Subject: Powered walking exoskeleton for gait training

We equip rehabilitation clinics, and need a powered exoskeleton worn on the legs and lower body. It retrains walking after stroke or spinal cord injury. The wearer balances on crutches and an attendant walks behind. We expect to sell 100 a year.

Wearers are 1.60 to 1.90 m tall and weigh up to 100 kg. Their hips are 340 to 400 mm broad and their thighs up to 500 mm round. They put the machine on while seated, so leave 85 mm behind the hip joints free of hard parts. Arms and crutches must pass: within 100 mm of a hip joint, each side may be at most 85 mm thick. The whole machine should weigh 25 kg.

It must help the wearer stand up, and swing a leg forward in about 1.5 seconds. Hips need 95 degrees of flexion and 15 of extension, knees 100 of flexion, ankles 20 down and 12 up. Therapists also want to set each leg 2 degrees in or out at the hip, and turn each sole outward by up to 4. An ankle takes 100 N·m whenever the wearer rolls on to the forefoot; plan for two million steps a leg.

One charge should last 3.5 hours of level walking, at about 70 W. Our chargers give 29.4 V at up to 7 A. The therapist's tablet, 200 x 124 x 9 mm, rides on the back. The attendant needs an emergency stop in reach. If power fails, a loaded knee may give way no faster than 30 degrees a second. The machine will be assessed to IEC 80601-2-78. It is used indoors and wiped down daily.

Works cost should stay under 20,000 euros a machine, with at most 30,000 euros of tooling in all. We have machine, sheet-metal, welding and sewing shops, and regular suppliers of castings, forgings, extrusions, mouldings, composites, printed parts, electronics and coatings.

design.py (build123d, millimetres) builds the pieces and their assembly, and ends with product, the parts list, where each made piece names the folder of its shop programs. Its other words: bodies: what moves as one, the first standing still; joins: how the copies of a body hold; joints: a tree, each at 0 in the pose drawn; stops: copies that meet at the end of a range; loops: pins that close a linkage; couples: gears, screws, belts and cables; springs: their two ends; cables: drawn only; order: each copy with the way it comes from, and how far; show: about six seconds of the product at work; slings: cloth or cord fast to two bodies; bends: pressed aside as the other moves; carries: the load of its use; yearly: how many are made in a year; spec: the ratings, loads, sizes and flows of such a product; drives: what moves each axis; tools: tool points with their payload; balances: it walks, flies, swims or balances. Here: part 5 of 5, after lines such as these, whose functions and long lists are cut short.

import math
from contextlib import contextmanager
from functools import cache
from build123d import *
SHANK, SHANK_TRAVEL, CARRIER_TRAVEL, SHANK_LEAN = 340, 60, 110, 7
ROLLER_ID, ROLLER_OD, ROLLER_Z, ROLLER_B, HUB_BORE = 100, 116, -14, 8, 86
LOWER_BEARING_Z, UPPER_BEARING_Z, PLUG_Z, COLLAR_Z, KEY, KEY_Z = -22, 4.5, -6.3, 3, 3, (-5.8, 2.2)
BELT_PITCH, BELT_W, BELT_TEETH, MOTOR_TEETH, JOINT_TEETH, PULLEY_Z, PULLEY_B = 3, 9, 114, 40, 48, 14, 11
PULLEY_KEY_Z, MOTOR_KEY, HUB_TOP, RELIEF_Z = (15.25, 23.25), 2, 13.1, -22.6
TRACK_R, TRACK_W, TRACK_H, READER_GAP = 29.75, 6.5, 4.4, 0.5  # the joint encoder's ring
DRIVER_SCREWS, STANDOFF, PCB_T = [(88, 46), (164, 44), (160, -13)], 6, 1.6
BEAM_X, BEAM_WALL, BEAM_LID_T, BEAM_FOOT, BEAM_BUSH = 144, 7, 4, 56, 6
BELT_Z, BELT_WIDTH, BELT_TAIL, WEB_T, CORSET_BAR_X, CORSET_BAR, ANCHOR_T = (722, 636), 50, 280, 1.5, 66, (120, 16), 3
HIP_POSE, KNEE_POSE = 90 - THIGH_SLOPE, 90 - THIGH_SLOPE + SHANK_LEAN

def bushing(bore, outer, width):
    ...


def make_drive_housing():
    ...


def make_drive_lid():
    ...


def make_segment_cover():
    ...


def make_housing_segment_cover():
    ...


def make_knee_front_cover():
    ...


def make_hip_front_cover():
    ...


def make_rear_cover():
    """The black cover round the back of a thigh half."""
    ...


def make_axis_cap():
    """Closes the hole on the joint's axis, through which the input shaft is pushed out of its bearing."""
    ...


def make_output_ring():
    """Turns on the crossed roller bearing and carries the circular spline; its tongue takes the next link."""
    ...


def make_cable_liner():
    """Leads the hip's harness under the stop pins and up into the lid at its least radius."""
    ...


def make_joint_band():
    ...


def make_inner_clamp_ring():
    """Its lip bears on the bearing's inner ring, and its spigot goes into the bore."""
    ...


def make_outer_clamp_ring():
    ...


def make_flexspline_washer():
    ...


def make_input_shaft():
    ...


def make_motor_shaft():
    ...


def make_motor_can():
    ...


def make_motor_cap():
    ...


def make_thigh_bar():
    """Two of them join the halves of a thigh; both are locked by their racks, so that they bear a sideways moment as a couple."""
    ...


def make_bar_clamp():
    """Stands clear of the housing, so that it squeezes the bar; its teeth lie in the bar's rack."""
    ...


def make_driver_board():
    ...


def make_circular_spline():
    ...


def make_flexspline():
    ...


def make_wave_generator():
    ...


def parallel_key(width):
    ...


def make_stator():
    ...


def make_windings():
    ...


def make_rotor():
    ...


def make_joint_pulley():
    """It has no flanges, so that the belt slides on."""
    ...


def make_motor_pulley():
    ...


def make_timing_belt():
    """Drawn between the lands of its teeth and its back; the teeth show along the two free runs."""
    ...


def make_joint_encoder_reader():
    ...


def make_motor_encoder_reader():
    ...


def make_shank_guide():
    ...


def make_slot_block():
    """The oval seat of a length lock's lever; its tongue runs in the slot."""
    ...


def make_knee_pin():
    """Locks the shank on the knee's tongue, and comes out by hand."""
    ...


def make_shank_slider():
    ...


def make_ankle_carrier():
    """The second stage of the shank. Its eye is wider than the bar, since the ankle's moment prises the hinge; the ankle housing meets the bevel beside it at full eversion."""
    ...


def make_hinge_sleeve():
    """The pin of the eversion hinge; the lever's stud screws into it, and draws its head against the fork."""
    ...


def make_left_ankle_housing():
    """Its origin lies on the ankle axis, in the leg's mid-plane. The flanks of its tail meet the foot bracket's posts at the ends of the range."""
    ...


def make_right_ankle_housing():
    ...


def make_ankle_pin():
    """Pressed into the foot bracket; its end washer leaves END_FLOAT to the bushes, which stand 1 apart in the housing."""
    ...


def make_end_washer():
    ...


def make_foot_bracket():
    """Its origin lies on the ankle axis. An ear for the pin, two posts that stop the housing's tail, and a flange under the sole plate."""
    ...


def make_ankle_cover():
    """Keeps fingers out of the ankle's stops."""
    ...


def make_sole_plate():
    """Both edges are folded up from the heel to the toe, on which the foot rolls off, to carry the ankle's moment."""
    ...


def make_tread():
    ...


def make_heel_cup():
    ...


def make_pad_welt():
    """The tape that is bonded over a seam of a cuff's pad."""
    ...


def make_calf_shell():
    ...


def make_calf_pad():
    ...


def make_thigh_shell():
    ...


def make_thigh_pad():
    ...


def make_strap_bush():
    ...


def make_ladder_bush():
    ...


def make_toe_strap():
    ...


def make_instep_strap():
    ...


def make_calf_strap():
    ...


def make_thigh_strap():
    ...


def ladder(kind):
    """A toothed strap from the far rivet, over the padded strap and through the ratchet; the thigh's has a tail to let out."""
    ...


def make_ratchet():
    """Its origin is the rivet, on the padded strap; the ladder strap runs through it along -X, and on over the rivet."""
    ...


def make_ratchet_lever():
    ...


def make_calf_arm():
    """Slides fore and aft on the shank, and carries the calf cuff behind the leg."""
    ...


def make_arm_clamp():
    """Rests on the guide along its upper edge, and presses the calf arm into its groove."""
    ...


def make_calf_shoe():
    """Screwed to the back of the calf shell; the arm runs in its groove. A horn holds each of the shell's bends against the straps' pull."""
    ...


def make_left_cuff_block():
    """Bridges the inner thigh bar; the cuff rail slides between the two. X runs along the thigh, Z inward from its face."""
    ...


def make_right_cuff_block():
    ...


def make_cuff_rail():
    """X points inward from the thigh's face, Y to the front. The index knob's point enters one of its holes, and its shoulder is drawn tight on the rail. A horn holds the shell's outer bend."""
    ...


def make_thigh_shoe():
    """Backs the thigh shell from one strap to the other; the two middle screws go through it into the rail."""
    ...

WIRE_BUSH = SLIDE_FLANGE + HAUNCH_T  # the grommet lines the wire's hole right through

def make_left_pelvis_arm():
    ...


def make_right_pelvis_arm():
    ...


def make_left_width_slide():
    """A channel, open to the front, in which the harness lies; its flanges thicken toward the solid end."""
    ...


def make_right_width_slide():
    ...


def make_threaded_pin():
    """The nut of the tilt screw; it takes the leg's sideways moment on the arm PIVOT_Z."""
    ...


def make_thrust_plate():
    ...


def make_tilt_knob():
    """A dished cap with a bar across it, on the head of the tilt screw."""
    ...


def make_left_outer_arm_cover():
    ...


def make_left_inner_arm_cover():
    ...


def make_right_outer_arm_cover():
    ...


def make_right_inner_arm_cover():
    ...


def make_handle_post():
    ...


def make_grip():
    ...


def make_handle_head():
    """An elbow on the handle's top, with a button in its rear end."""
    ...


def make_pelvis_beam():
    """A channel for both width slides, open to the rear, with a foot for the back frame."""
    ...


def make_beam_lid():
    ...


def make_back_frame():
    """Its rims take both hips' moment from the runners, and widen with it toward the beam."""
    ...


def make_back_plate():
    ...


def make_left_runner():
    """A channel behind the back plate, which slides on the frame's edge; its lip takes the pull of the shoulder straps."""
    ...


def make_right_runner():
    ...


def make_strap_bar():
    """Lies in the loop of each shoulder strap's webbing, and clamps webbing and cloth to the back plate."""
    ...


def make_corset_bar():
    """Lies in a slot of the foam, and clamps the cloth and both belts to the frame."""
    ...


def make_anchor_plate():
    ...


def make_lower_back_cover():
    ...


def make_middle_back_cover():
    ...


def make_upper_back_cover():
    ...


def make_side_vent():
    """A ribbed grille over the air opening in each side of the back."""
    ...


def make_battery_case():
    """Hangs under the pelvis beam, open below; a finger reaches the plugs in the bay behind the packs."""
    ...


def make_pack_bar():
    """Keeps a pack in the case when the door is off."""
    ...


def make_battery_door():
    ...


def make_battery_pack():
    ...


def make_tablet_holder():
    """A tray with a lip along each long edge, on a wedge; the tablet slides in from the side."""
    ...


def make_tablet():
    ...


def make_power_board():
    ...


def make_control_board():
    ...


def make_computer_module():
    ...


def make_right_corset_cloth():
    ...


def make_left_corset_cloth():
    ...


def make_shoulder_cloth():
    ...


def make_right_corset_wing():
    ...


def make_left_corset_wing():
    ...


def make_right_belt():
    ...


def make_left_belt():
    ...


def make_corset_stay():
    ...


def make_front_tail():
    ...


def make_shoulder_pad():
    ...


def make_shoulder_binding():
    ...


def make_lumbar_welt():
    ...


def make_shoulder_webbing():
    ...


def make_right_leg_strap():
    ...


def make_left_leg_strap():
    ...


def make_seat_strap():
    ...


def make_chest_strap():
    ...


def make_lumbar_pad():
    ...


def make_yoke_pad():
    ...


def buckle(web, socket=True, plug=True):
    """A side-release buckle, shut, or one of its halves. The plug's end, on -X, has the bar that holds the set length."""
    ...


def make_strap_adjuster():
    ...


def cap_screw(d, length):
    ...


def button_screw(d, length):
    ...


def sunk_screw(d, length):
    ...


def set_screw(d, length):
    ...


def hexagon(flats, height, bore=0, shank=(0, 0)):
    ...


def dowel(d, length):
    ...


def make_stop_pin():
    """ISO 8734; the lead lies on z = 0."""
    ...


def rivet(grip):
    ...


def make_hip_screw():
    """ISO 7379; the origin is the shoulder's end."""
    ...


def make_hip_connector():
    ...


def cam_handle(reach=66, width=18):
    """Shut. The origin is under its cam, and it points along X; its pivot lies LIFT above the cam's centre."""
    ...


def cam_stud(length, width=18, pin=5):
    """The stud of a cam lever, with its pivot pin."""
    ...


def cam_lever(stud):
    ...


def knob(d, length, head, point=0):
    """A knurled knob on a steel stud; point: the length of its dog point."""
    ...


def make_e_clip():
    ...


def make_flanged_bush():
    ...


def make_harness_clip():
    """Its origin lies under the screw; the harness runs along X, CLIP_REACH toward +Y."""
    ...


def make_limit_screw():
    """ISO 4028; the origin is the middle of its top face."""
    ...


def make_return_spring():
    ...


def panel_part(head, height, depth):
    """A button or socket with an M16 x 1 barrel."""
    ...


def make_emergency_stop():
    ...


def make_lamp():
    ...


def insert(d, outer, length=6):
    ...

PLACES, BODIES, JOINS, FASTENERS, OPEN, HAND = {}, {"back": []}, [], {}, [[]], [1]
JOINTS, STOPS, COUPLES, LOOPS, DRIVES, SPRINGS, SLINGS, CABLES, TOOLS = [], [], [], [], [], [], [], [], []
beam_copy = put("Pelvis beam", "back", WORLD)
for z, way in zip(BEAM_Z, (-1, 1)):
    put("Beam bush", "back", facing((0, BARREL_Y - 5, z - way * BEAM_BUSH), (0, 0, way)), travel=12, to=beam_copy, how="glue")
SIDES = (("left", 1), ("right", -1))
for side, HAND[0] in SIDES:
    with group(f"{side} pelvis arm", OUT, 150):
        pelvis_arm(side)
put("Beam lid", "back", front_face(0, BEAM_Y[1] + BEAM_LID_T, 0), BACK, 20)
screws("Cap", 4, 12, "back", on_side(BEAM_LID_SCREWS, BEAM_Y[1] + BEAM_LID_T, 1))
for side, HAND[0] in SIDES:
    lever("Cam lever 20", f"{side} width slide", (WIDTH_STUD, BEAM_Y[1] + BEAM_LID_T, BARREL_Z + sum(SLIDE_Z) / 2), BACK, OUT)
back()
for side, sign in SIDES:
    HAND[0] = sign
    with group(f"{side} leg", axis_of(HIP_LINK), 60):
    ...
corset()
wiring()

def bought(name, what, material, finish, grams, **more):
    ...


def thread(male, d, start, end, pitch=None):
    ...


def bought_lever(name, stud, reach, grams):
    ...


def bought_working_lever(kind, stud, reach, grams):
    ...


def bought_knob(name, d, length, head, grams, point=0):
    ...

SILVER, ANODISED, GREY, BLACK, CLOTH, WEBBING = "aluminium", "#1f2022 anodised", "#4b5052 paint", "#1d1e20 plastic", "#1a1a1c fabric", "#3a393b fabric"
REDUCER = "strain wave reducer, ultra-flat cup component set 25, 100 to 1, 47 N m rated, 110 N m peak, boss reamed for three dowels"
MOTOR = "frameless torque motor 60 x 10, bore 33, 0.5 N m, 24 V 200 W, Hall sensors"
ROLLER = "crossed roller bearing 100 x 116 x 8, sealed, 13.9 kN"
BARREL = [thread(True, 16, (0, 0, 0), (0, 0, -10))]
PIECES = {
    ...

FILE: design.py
    **bought("Circular spline", REDUCER, "cast iron", "grey steel", 115), **bought("Flexspline", REDUCER, "alloy steel", "bright steel", 40),
    **bought("Wave generator", REDUCER, "bearing steel", "bright steel", 85),
    **bought("Key 3x8", "parallel key DIN 6885 A 3 x 3 x 8", "steel C45", "bright steel", 0.5), **bought("Key 2x8", "parallel key DIN 6885 A 2 x 2 x 8", "steel C45", "bright steel", 0.24),
    **bought("Motor stator", MOTOR, "laminated silicon steel", "steel", 90), **bought("Motor windings", MOTOR, "copper, potted", "copper", 20), **bought("Motor rotor", MOTOR, "steel ring with neodymium magnets", "nickel", 54),
    **bought("Crossed roller outer ring", ROLLER, "bearing steel", "ground steel", 85), **bought("Crossed roller inner ring", ROLLER, "bearing steel", "ground steel", 75),
    **{f"Bearing {size} {ring} ring": {"bought": f"BEARING {size}"} for size in (688, 6801) for ring in ("outer", "inner")},
    **bought("Shaft seal", "rotary shaft seal 12 x 19 x 3", "rubber NBR", "black rubber", 1.5),
    **bought("Joint pulley", "timing pulley HTD 3M, 48 teeth, 9 mm belt, no flanges, bore 10 with keyway", "aluminium 6061", SILVER, 42, threads=[thread(False, 4, (6.5, 0, PULLEY_B / 2), (21, 0, PULLEY_B / 2))]),
    **bought("Motor pulley", "timing pulley HTD 3M, 40 teeth, 9 mm belt, bore 8 with keyway", "aluminium 6061", SILVER, 29, threads=[thread(False, 4, (5, 0, PULLEY_B / 2), (17, 0, PULLEY_B / 2))]),
    **bought("Timing belt", f"timing belt HTD 3M, 3 mm pitch, 9 wide, endless, {BELT_PITCH * BELT_TEETH} long", "rubber", "black rubber", 7, flexible=True),
    **bought("Joint encoder ring", "magnetic encoder ring 66, absolute 18 bit", "steel with bonded ferrite", "dark grey steel", 24), **bought("Joint encoder reader", "absolute magnetic encoder reader, 5 V, SSI", "epoxy", BLACK, 4),
    **bought("Motor encoder ring", "magnetic encoder ring 20, bore 8, 8192 steps", "steel with bonded ferrite", "dark grey steel", 2.5), **bought("Motor encoder reader", "incremental magnetic encoder reader, 5 V", "epoxy", BLACK, 1.5),
    **{f"Dowel {size}": {"bought": f"ISO2338 {size}"} for size in ("3x10", "4x8", "4x10", "4x12", "10x55")},
    **{f"Rivet 4x{grip}": {"bought": f"RIVET 4x{grip}"} for grip in (5.5, 8, 9)},

    "E-clip": {"bought": "DIN6799 8"}, "Thin nut M8": {"bought": "ISO4035 M8"}, "Tilt screw": {"bought": "ISO4017 M8x35"},
    "Insert M3": {"bought": "INSERT M3x6"}, "Insert M4": {"bought": "INSERT M4x6"},
    **bought("Insert M16", "knurled press-in thread insert M16 x 1, 20 x 12", "brass", "brass", 11, threads=[thread(False, 16, (0, 0, 0), (0, 0, -12))]),
    **bought("Standoff", "hexagon standoff M3 x 6, male and female", "brass", "nickel", 1.4, threads=[thread(True, 3, (0, 0, 0), (0, 0, -5)), thread(False, 3, (0, 0, STANDOFF), (0, 0, 0.5))]),
    **bought("Small standoff", "hexagon standoff M2.5 x 6, male and female", "brass", "nickel", 1.1, threads=[thread(True, 2.5, (0, 0, 0), (0, 0, -5)), thread(False, 2.5, (0, 0, STANDOFF), (0, 0, 0.5))]),
    **bought("Thrust washer", "heavy washer DIN 7349 6.4 x 17 x 3", "stainless steel", "stainless steel", 4.6), **bought("Large washer", "large washer ISO 7093 5.3 x 15 x 1.2", "stainless steel", "stainless steel", 1.5),
    **bought("Spacer 18", "spacer sleeve 6.2 x 15 x 18", "aluminium", SILVER, 7),
    **bought("Stop pin", "hardened dowel pin 6 m6 x 16, steel, ISO 8734", "hardened steel, 60 HRC", "ground steel", 3.55), **bought("Drive dowel", "hardened dowel pin 4 m6 x 10, steel, ISO 8734", "hardened steel, 60 HRC", "ground steel", 0.99),
    **bought("Limit screw", "set screw with dog point M8 x 16, ISO 4028, 45H, with a locking patch", "alloy steel", "zinc steel", 4.2, threads=[thread(True, 8, (0, 0, 0), (0, 0, -12))]),
    **bought("Large washer M4", "large washer ISO 7093 4.3 x 12 x 1", "stainless steel", "stainless steel", 0.8),
    **bought("Harness clip", "nylon P-clip 5 mm, 10 wide, M4, black", "PA6", "black plastic", 0.6, flexible=True), **bought("Cable bush", "rubber cable grommet, sleeve type, 7 x 10 x 8", "rubber NBR", "black rubber", 0.4),
    **bought("Beam bush", "rubber cable grommet, sleeve type, 19 x 22 x 6", "rubber NBR", "black rubber", 0.7),
    **bought("Flanged bush", "flanged composite bush 16 x 18 x 12, flange 24", "mild steel strip with sintered bronze and PTFE lining", "tin-plated steel", 6.29),
    **bought_knob("Clamp knob", 6, 20, 20, 7.5), **bought_knob("Index knob", 6, 16, 20, 6, 3), **bought_knob("Eversion knob", 8, 16, 22, 10),
    **bought_working_lever("Long", 20, 96, 34), **bought_working_lever("Wide", 25, 60, 40), **bought_working_lever("Short", 25, 66, 31),
    **{k: v for stud in (20, 25, 40) for k, v in bought_lever(f"Cam lever {stud}", stud, 66, 26 + stud // 5).items()},
    **bought("Ratchet", "ratchet buckle for 18 mm ladder strap", "PA6-GF30", BLACK, 12), **bought("Ratchet lever", "ratchet buckle for 18 mm ladder strap", "aluminium", "#55585b paint", 9),
    **bought("Buckle", "side-release buckle 50 mm, acetal", "acetal (POM)", "#454b52 plastic", 24), **bought("Strap adjuster", "ladder lock 25 mm, acetal", "acetal (POM)", BLACK, 5),
    **bought("Chest buckle", "side-release buckle 25 mm, acetal", "acetal (POM)", BLACK, 9),
    **bought("Buckle socket", "socket of a side-release buckle 38 mm, acetal", "acetal (POM)", BLACK, 10), **bought("Buckle plug", "plug of a side-release buckle 38 mm, acetal", "acetal (POM)", "#454b52 plastic", 6),
    **bought("Hip screw", "shoulder screw 8 x 40, M6, ISO 7379, 12.9", "alloy steel 12.9", "blackened steel", 23, threads=[thread(True, 6, (0, 0, -2.6), (0, 0, -11))]),
    **bought("Hip connector", "keyed inline connector XT30 2+2, 15 A, plug and socket", "PA6", BLACK, 4),
    **bought("Grip", "handlebar grip 22 x 30 x 109", "rubber", "black rubber", 38),
    **bought("Emergency stop", "slim mushroom emergency stop switch M16 x 1, turn to release, two NC contacts", "PA6", "red plastic", 16, threads=BARREL),
    **bought("Pause button", "sealed momentary switch M16 x 1, 24 V 3 A", "stainless steel", "stainless steel", 14, threads=BARREL),
    **bought("Power switch", "sealed latching switch M16 x 1, 30 V 3 A", "stainless steel", "stainless steel", 14, threads=BARREL),
    **bought("Panel nut", "panel nut M16 x 1, 18 across flats", "brass", "nickel", 2, threads=[thread(False, 16, (0, 0, 0), (0, 0, 3))]),
    **bought("Charging socket", "keyed charging socket M16 x 1, 2 pins, 7 A", "zinc", "nickel", 12, threads=BARREL), **bought("Status lamp", "LED 5 mm green with leads, 20 mA", "epoxy", "#2fe06a plastic", 0.4),
    **bought("Battery pack", "lithium-ion battery pack 7S2P 25.55 V 5.7 Ah with protection board and thermistor", "cells in a plastic case", "blue plastic", 720),
    **bought("Computer module", "single-board computer 85 x 56, 5 V 2 A, with Wi-Fi and Bluetooth", "FR4", "green", 45),
    **bought("Tablet", "tablet computer 8 inch with its own battery", "glass and aluminium", "black plastic", 320),
    **FASTENERS,
}


def pose(left, right, seconds):
    """left, right: flexion of hip and knee from standing straight, and the ankle's dorsiflexion."""
    move = {f"{side} {name}": angle - zero for side, angles in (("left", left), ("right", right)) for name, angle, zero in zip(("hip", "knee", "ankle"), angles, (HIP_POSE, KNEE_POSE, SHANK_LEAN))}
    return {"move": move, "seconds": seconds}


STANCE, SWING, STRIKE, PUSH = (4, 6, 2), (32, 62, 4), (24, 6, -8), (-14, 8, 14)


def copies(name, piece):
    return [piece.moved(place) for place in PLACES[name]]


if __name__ == "__main__":
    assembly = Compound(children=[
        *copies("Drive housing", make_drive_housing()),  # Drive housing
        *copies("Drive lid", make_drive_lid()),  # Drive lid
        *copies("Axis cap", make_axis_cap()),  # Axis cap
        *copies("Segment cover", make_segment_cover()),  # Segment cover
        *copies("Housing segment cover", make_housing_segment_cover()),  # Housing segment cover
        *copies("Knee front cover", make_knee_front_cover()),  # Knee front cover
        *copies("Hip front cover", make_hip_front_cover()),  # Hip front cover
        *copies("Rear cover", make_rear_cover()),  # Rear cover
        *copies("Output ring", make_output_ring()),  # Output ring
        *copies("Joint band", make_joint_band()),  # Joint band
        *copies("Inner clamp ring", make_inner_clamp_ring()),  # Inner clamp ring
        *copies("Outer clamp ring", make_outer_clamp_ring()),  # Outer clamp ring
        *copies("Flexspline washer", make_flexspline_washer()),  # Flexspline washer
        *copies("Input shaft", make_input_shaft()),  # Input shaft
        *copies("Motor shaft", make_motor_shaft()),  # Motor shaft
        *copies("Motor can", make_motor_can()),  # Motor can
        *copies("Motor cap", make_motor_cap()),  # Motor cap
        *copies("Thigh bar", make_thigh_bar()),  # Thigh bar
        *copies("Bar clamp", make_bar_clamp()),  # Bar clamp
        *copies("Slot block", make_slot_block()),  # Slot block
        *copies("Driver board", make_driver_board()),  # Driver board
        *copies("Power board", make_power_board()),  # Power board
        *copies("Control board", make_control_board()),  # Control board
        *copies("Shank guide", make_shank_guide()),  # Shank guide
        *copies("Knee pin", make_knee_pin()),  # Knee pin
        *copies("Shank slider", make_shank_slider()),  # Shank slider
        *copies("Ankle carrier", make_ankle_carrier()),  # Ankle carrier
        *copies("Left ankle housing", make_left_ankle_housing()),  # Left ankle housing
        *copies("Right ankle housing", make_right_ankle_housing()),  # Right ankle housing
        *copies("Ankle pin", make_ankle_pin()),  # Ankle pin
        *copies("Foot bracket", make_foot_bracket()),  # Foot bracket
        *copies("Ankle cover", make_ankle_cover()),  # Ankle cover
        *copies("Hinge sleeve", make_hinge_sleeve()),  # Hinge sleeve
        *copies("End washer", make_end_washer()),  # End washer
        *copies("Return spring", make_return_spring()),  # Return spring
        *copies("Sole plate", make_sole_plate()),  # Sole plate
        *copies("Tread", make_tread()),  # Tread
        *copies("Heel cup", make_heel_cup()),  # Heel cup
        *copies("Calf arm", make_calf_arm()),  # Calf arm
        *copies("Arm clamp", make_arm_clamp()),  # Arm clamp
        *copies("Calf shoe", make_calf_shoe()),  # Calf shoe
        *copies("Left cuff block", make_left_cuff_block()),  # Left cuff block
        *copies("Right cuff block", make_right_cuff_block()),  # Right cuff block
        *copies("Cuff rail", make_cuff_rail()),  # Cuff rail
        *copies("Thigh shoe", make_thigh_shoe()),  # Thigh shoe
        *copies("Strap bush", make_strap_bush()),  # Strap bush
        *copies("Ladder bush", make_ladder_bush()),  # Ladder bush
        *copies("Calf shell", make_calf_shell()),  # Calf shell
        *copies("Thigh shell", make_thigh_shell()),  # Thigh shell
        *copies("Calf pad", make_calf_pad()),  # Calf pad
        *copies("Thigh pad", make_thigh_pad()),  # Thigh pad
        *copies("Pad welt", make_pad_welt()),  # Pad welt
        *copies("Toe strap", make_toe_strap()),  # Toe strap
        *copies("Instep strap", make_instep_strap()),  # Instep strap
        *copies("Calf strap", make_calf_strap()),  # Calf strap
        *copies("Thigh strap", make_thigh_strap()),  # Thigh strap
        *copies("Toe ladder strap", ladder("Toe")),  # Toe ladder strap
        *copies("Instep ladder strap", ladder("Instep")),  # Instep ladder strap
        *copies("Calf ladder strap", ladder("Calf")),  # Calf ladder strap
        *copies("Thigh ladder strap", ladder("Thigh")),  # Thigh ladder strap
        *copies("Left pelvis arm", make_left_pelvis_arm()),  # Left pelvis arm
        *copies("Right pelvis arm", make_right_pelvis_arm()),  # Right pelvis arm
        *copies("Left width slide", make_left_width_slide()),  # Left width slide
        *copies("Right width slide", make_right_width_slide()),  # Right width slide
        *copies("Threaded pin", make_threaded_pin()),  # Threaded pin
        *copies("Thrust plate", make_thrust_plate()),  # Thrust plate
        *copies("Tilt knob", make_tilt_knob()),  # Tilt knob
        *copies("Handle head", make_handle_head()),  # Handle head
        *copies("Handle post", make_handle_post()),  # Handle post
        *copies("Left outer arm cover", make_left_outer_arm_cover()),  # Left outer arm cover
        *copies("Left inner arm cover", make_left_inner_arm_cover()),  # Left inner arm cover
        *copies("Right outer arm cover", make_right_outer_arm_cover()),  # Right outer arm cover
        *copies("Right inner arm cover", make_right_inner_arm_cover()),  # Right inner arm cover
        *copies("Pelvis beam", make_pelvis_beam()),  # Pelvis beam
        *copies("Beam lid", make_beam_lid()),  # Beam lid
        *copies("Back frame", make_back_frame()),  # Back frame
        *copies("Back plate", make_back_plate()),  # Back plate
        *copies("Left runner", make_left_runner()),  # Left runner
        *copies("Right runner", make_right_runner()),  # Right runner
        *copies("Strap bar", make_strap_bar()),  # Strap bar
        *copies("Corset bar", make_corset_bar()),  # Corset bar
        *copies("Anchor plate", make_anchor_plate()),  # Anchor plate
        *copies("Pack bar", make_pack_bar()),  # Pack bar
        *copies("Lower back cover", make_lower_back_cover()),  # Lower back cover
        *copies("Middle back cover", make_middle_back_cover()),  # Middle back cover
        *copies("Upper back cover", make_upper_back_cover()),  # Upper back cover
        *copies("Side vent", make_side_vent()),  # Side vent
        *copies("Battery case", make_battery_case()),  # Battery case
        *copies("Battery door", make_battery_door()),  # Battery door
        *copies("Tablet holder", make_tablet_holder()),  # Tablet holder
        *copies("Right corset wing", make_right_corset_wing()),  # Right corset wing
        *copies("Left corset wing", make_left_corset_wing()),  # Left corset wing
        *copies("Lumbar pad", make_lumbar_pad()),  # Lumbar pad
        *copies("Yoke pad", make_yoke_pad()),  # Yoke pad
        *copies("Shoulder pad", make_shoulder_pad()),  # Shoulder pad
        *copies("Right corset cloth", make_right_corset_cloth()),  # Right corset cloth
        *copies("Left corset cloth", make_left_corset_cloth()),  # Left corset cloth
        *copies("Shoulder cloth", make_shoulder_cloth()),  # Shoulder cloth
        *copies("Shoulder binding", make_shoulder_binding()),  # Shoulder binding
        *copies("Lumbar welt", make_lumbar_welt()),  # Lumbar welt
        *copies("Right belt", make_right_belt()),  # Right belt
        *copies("Left belt", make_left_belt()),  # Left belt
        *copies("Corset stay", make_corset_stay()),  # Corset stay
        *copies("Front tail", make_front_tail()),  # Front tail
        *copies("Shoulder webbing", make_shoulder_webbing()),  # Shoulder webbing
        *copies("Right leg strap", make_right_leg_strap()),  # Right leg strap
        *copies("Left leg strap", make_left_leg_strap()),  # Left leg strap
        *copies("Seat strap", make_seat_strap()),  # Seat strap
        *copies("Chest strap", make_chest_strap()),  # Chest strap
        *copies("Circular spline", make_circular_spline()),  # Circular spline
        *copies("Flexspline", make_flexspline()),  # Flexspline
        *copies("Wave generator", make_wave_generator()),  # Wave generator
        *copies("Key 3x8", parallel_key(KEY)),  # Key 3x8
        *copies("Key 2x8", parallel_key(MOTOR_KEY)),  # Key 2x8
        *copies("Motor stator", make_stator()),  # Motor stator
        *copies("Motor windings", make_windings()),  # Motor windings
        *copies("Motor rotor", make_rotor()),  # Motor rotor
        *copies("Crossed roller outer ring", bushing(108.4, ROLLER_OD, ROLLER_B)),  # Crossed roller outer ring
        *copies("Crossed roller inner ring", bushing(ROLLER_ID, 108.3, ROLLER_B)),  # Crossed roller inner ring
        *copies("Bearing 688 outer ring", bushing(10.7, 16, 5)),  # Bearing 688 outer ring
        *copies("Bearing 688 inner ring", bushing(8, 10.6, 5)),  # Bearing 688 inner ring
        *copies("Bearing 6801 outer ring", bushing(15, 21, 5)),  # Bearing 6801 outer ring
        *copies("Bearing 6801 inner ring", bushing(12, 14.9, 5)),  # Bearing 6801 inner ring
        *copies("Shaft seal", bushing(12, 19, 3)),  # Shaft seal
        *copies("Joint pulley", make_joint_pulley()),  # Joint pulley
        *copies("Motor pulley", make_motor_pulley()),  # Motor pulley
        *copies("Timing belt", make_timing_belt()),  # Timing belt
        *copies("Joint encoder ring", bushing(2 * TRACK_R - TRACK_W, 2 * TRACK_R + TRACK_W, TRACK_H)),  # Joint encoder ring
        *copies("Joint encoder reader", make_joint_encoder_reader()),  # Joint encoder reader
        *copies("Motor encoder ring", bushing(8.04, 20, 1.5)),  # Motor encoder ring
        *copies("Motor encoder reader", make_motor_encoder_reader()),  # Motor encoder reader
        *copies("Dowel 4x8", dowel(4, 8)),  # Dowel 4x8
        *copies("Dowel 3x10", dowel(3, 10)),  # Dowel 3x10
        *copies("Dowel 4x10", dowel(4, 10)),  # Dowel 4x10
        *copies("Dowel 4x12", dowel(4, 12)),  # Dowel 4x12
        *copies("Dowel 10x55", dowel(10, 55)),  # Dowel 10x55
        *copies("Rivet 4x5.5", rivet(5.5)),  # Rivet 4x5.5
        *copies("Rivet 4x8", rivet(8)),  # Rivet 4x8
        *copies("Rivet 4x9", rivet(9)),  # Rivet 4x9
        *copies("E-clip", make_e_clip()),  # E-clip
        *copies("Thin nut M8", hexagon(13, 4, 8)),  # Thin nut M8
        *copies("Tilt screw", hexagon(13, 5.3, 0, (8, 35))),  # Tilt screw
        *copies("Insert M3", insert(3, 4)),  # Insert M3
        *copies("Insert M4", insert(4, 5)),  # Insert M4
        *copies("Insert M16", insert(16, 20, 12)),  # Insert M16
        *copies("Standoff", hexagon(5.5, STANDOFF, 3, (3, 5))),  # Standoff
        *copies("Small standoff", hexagon(5, STANDOFF, 2.5, (2.5, 5))),  # Small standoff
        *copies("Thrust washer", bushing(6.4, 17, 3)),  # Thrust washer
        *copies("Large washer", bushing(5.3, 15, 1.2)),  # Large washer
        *copies("Spacer 18", bushing(6.2, 15, 18)),  # Spacer 18
        *copies("Stop pin", make_stop_pin()),  # Stop pin
        *copies("Drive dowel", dowel(4, 10)),  # Drive dowel
        *copies("Limit screw", make_limit_screw()),  # Limit screw
        *copies("Large washer M4", bushing(4.3, 12, 1)),  # Large washer M4
        *copies("Harness clip", make_harness_clip()),  # Harness clip
        *copies("Cable liner", make_cable_liner()),  # Cable liner
        *copies("Cable bush", bushing(7, 9.9, WIRE_BUSH)),  # Cable bush
        *copies("Beam bush", bushing(19, 21.9, BEAM_BUSH)),  # Beam bush
        *copies("Flanged bush", make_flanged_bush()),  # Flanged bush
        *copies("Clamp knob", knob(6, 20, 20)),  # Clamp knob
        *copies("Index knob", knob(6, 16, 20, 3)),  # Index knob
        *copies("Eversion knob", knob(8, 16, 22)),  # Eversion knob
        *copies("Long cam stud", cam_stud(20, 15)),  # Long cam stud
        *copies("Long cam handle", cam_handle(96, 15)),  # Long cam handle
        *copies("Wide cam stud", cam_stud(25, 30)),  # Wide cam stud
        *copies("Wide cam handle", cam_handle(60, 30)),  # Wide cam handle
        *copies("Short cam stud", cam_stud(25)),  # Short cam stud
        *copies("Short cam handle", cam_handle()),  # Short cam handle
        *copies("Cam lever 20", cam_lever(20)),  # Cam lever 20
        *copies("Cam lever 25", cam_lever(25)),  # Cam lever 25
        *copies("Cam lever 40", cam_lever(40)),  # Cam lever 40
        *copies("Ratchet", make_ratchet()),  # Ratchet
        *copies("Ratchet lever", make_ratchet_lever()),  # Ratchet lever
        *copies("Buckle", buckle(BELT_WIDTH)),  # Buckle
        *copies("Chest buckle", buckle(25)),  # Chest buckle
        *copies("Buckle socket", buckle(38, plug=False)),  # Buckle socket
        *copies("Buckle plug", buckle(38, socket=False)),  # Buckle plug
        *copies("Hip screw", make_hip_screw()),  # Hip screw
        *copies("Hip connector", make_hip_connector()),  # Hip connector
        *copies("Strap adjuster", make_strap_adjuster()),  # Strap adjuster
        *copies("Grip", make_grip()),  # Grip
        *copies("Emergency stop", make_emergency_stop()),  # Emergency stop
        *copies("Pause button", panel_part(18, 1.5, 26)),  # Pause button
        *copies("Power switch", panel_part(18, 1.5, 26)),  # Power switch
        *copies("Panel nut", hexagon(18, 3, 16)),  # Panel nut
        *copies("Charging socket", panel_part(19, 7, 10)),  # Charging socket
        *copies("Status lamp", make_lamp()),  # Status lamp
        *copies("Battery pack", make_battery_pack()),  # Battery pack
        *copies("Computer module", make_computer_module()),  # Computer module
        *copies("Tablet", make_tablet()),  # Tablet
        *copies("Button screw M4x12", button_screw(4, 12)),  # Button screw M4x12
        *copies("Cap screw M4x12", cap_screw(4, 12)),  # Cap screw M4x12
        *copies("Cap screw M6x20", cap_screw(6, 20)),  # Cap screw M6x20
        *copies("Button screw M3x6", button_screw(3, 6)),  # Button screw M3x6
        *copies("Button screw M2.5x6", button_screw(2.5, 6)),  # Button screw M2.5x6
        *copies("Button screw M4x10", button_screw(4, 10)),  # Button screw M4x10
        *copies("Cap screw M3x12", cap_screw(3, 12)),  # Cap screw M3x12
        *copies("Button screw M3x8", button_screw(3, 8)),  # Button screw M3x8
        *copies("Button screw M4x8", button_screw(4, 8)),  # Button screw M4x8
        *copies("Button screw M5x12", button_screw(5, 12)),  # Button screw M5x12
        *copies("Cap screw M3x10", cap_screw(3, 10)),  # Cap screw M3x10
        *copies("Cap screw M3x20", cap_screw(3, 20)),  # Cap screw M3x20
        *copies("Cap screw M4x10", cap_screw(4, 10)),  # Cap screw M4x10
        *copies("Set screw M4x10", set_screw(4, 10)),  # Set screw M4x10
        *copies("Sunk screw M4x25", sunk_screw(4, 25)),  # Sunk screw M4x25
        *copies("Sunk screw M4x20", sunk_screw(4, 20)),  # Sunk screw M4x20
        *copies("Sunk screw M3x6", sunk_screw(3, 6)),  # Sunk screw M3x6
        *copies("Cap screw M5x10", cap_screw(5, 10)),  # Cap screw M5x10
        *copies("Button screw M6x20", button_screw(6, 20)),  # Button screw M6x20
        *copies("Button screw M4x16", button_screw(4, 16)),  # Button screw M4x16
        *copies("Button screw M5x16", button_screw(5, 16)),  # Button screw M5x16
        *copies("Sunk screw M3x8", sunk_screw(3, 8)),  # Sunk screw M3x8
        *copies("Button screw M5x8", button_screw(5, 8)),  # Button screw M5x8
        *copies("Button screw M4x6", button_screw(4, 6)),  # Button screw M4x6
        *copies("Button screw M6x12", button_screw(6, 12)),  # Button screw M6x12
        *copies("Cap screw M6x8", cap_screw(6, 8)),  # Cap screw M6x8
        *copies("Set screw M8x20", set_screw(8, 20)),  # Set screw M8x20
        *copies("Sunk screw M4x10", sunk_screw(4, 10)),  # Sunk screw M4x10
    ])

# Supply rails
#   VBAT  25.55 V, 11.4 Ah, 30 A peak: two packs, each through its own 15 A fuse and ideal diode on the power board; charged at 29.4 V, 7 A through the charging socket and two more.
#   VMOT  VBAT behind two switch stages in series, each opened by its own contact of the emergency stop (left handle), and held open by a charger that is plugged in; a 15 A fuse for each leg;
#         one harness a side, through the hip connector to the hip driver, and on to the knee driver. Brake resistors take what the motors give back, and empty VMOT when it is cut off.
#         A driver whose supply is under 17 V, or whose watchdog finds the processor stopped, shorts its motor's windings by itself: the joint then sinks slowly.
#   5 V   3 A converter on the power board, turned on by the power switch: control board, computer module, status lamps. Each driver makes its own 12 V (gates), 5 V (sensors) and 3.3 V.
# Each motor (three phases, Hall sensors), its encoder and the joint's absolute encoder have a lead to the driver in their own thigh half.
# The drivers hang on one CAN bus in the harness, and each carries a share of its termination. The pause button (right handle) and the lamps go to the control board.
# The tablet runs on its own battery and talks to the computer module by radio. There are no holding brakes and no fans.
product = {
    "name": "Powered lower-limb walking exoskeleton",
    "yearly": 100,
    "balances": True,
    "pieces": PIECES,
    "bodies": BODIES,
    "joins": JOINS,
    "joints": JOINTS,
    "stops": STOPS,
    "loops": LOOPS,
    "couples": COUPLES,
    "springs": SPRINGS,
    "slings": SLINGS,
    "bends": [["Right leg strap-1", f"Long cam handle-{k}"] for k in (3, 4)],  # it hangs over the levers, which lift it as they open
    "drives": DRIVES,
    "tools": TOOLS,
    "cables": CABLES,
    "order": OPEN[0],
    "show": [pose(STANCE, STANCE, 1.8), pose(SWING, STANCE, 0.7), pose(STRIKE, PUSH, 0.7), pose(STANCE, SWING, 0.7), pose(PUSH, STRIKE, 0.7), pose(SWING, STANCE, 0.7), pose(STANCE, STANCE, 0.7)],
    "carries": [{"on": ["Sole plate-1", "Sole plate-2"], "newtons": 1000}],
    "spec": {"grams": 25000, "volts": 25.55, "watts": 70, "run_hours": 3.5,  # the watts are an estimate for level walking
             "loads": [{"joint": f"{side} ankle", "newton_metres": 100} for side, _ in SIDES]},  # a wearer who rolls on to the forefoot
}
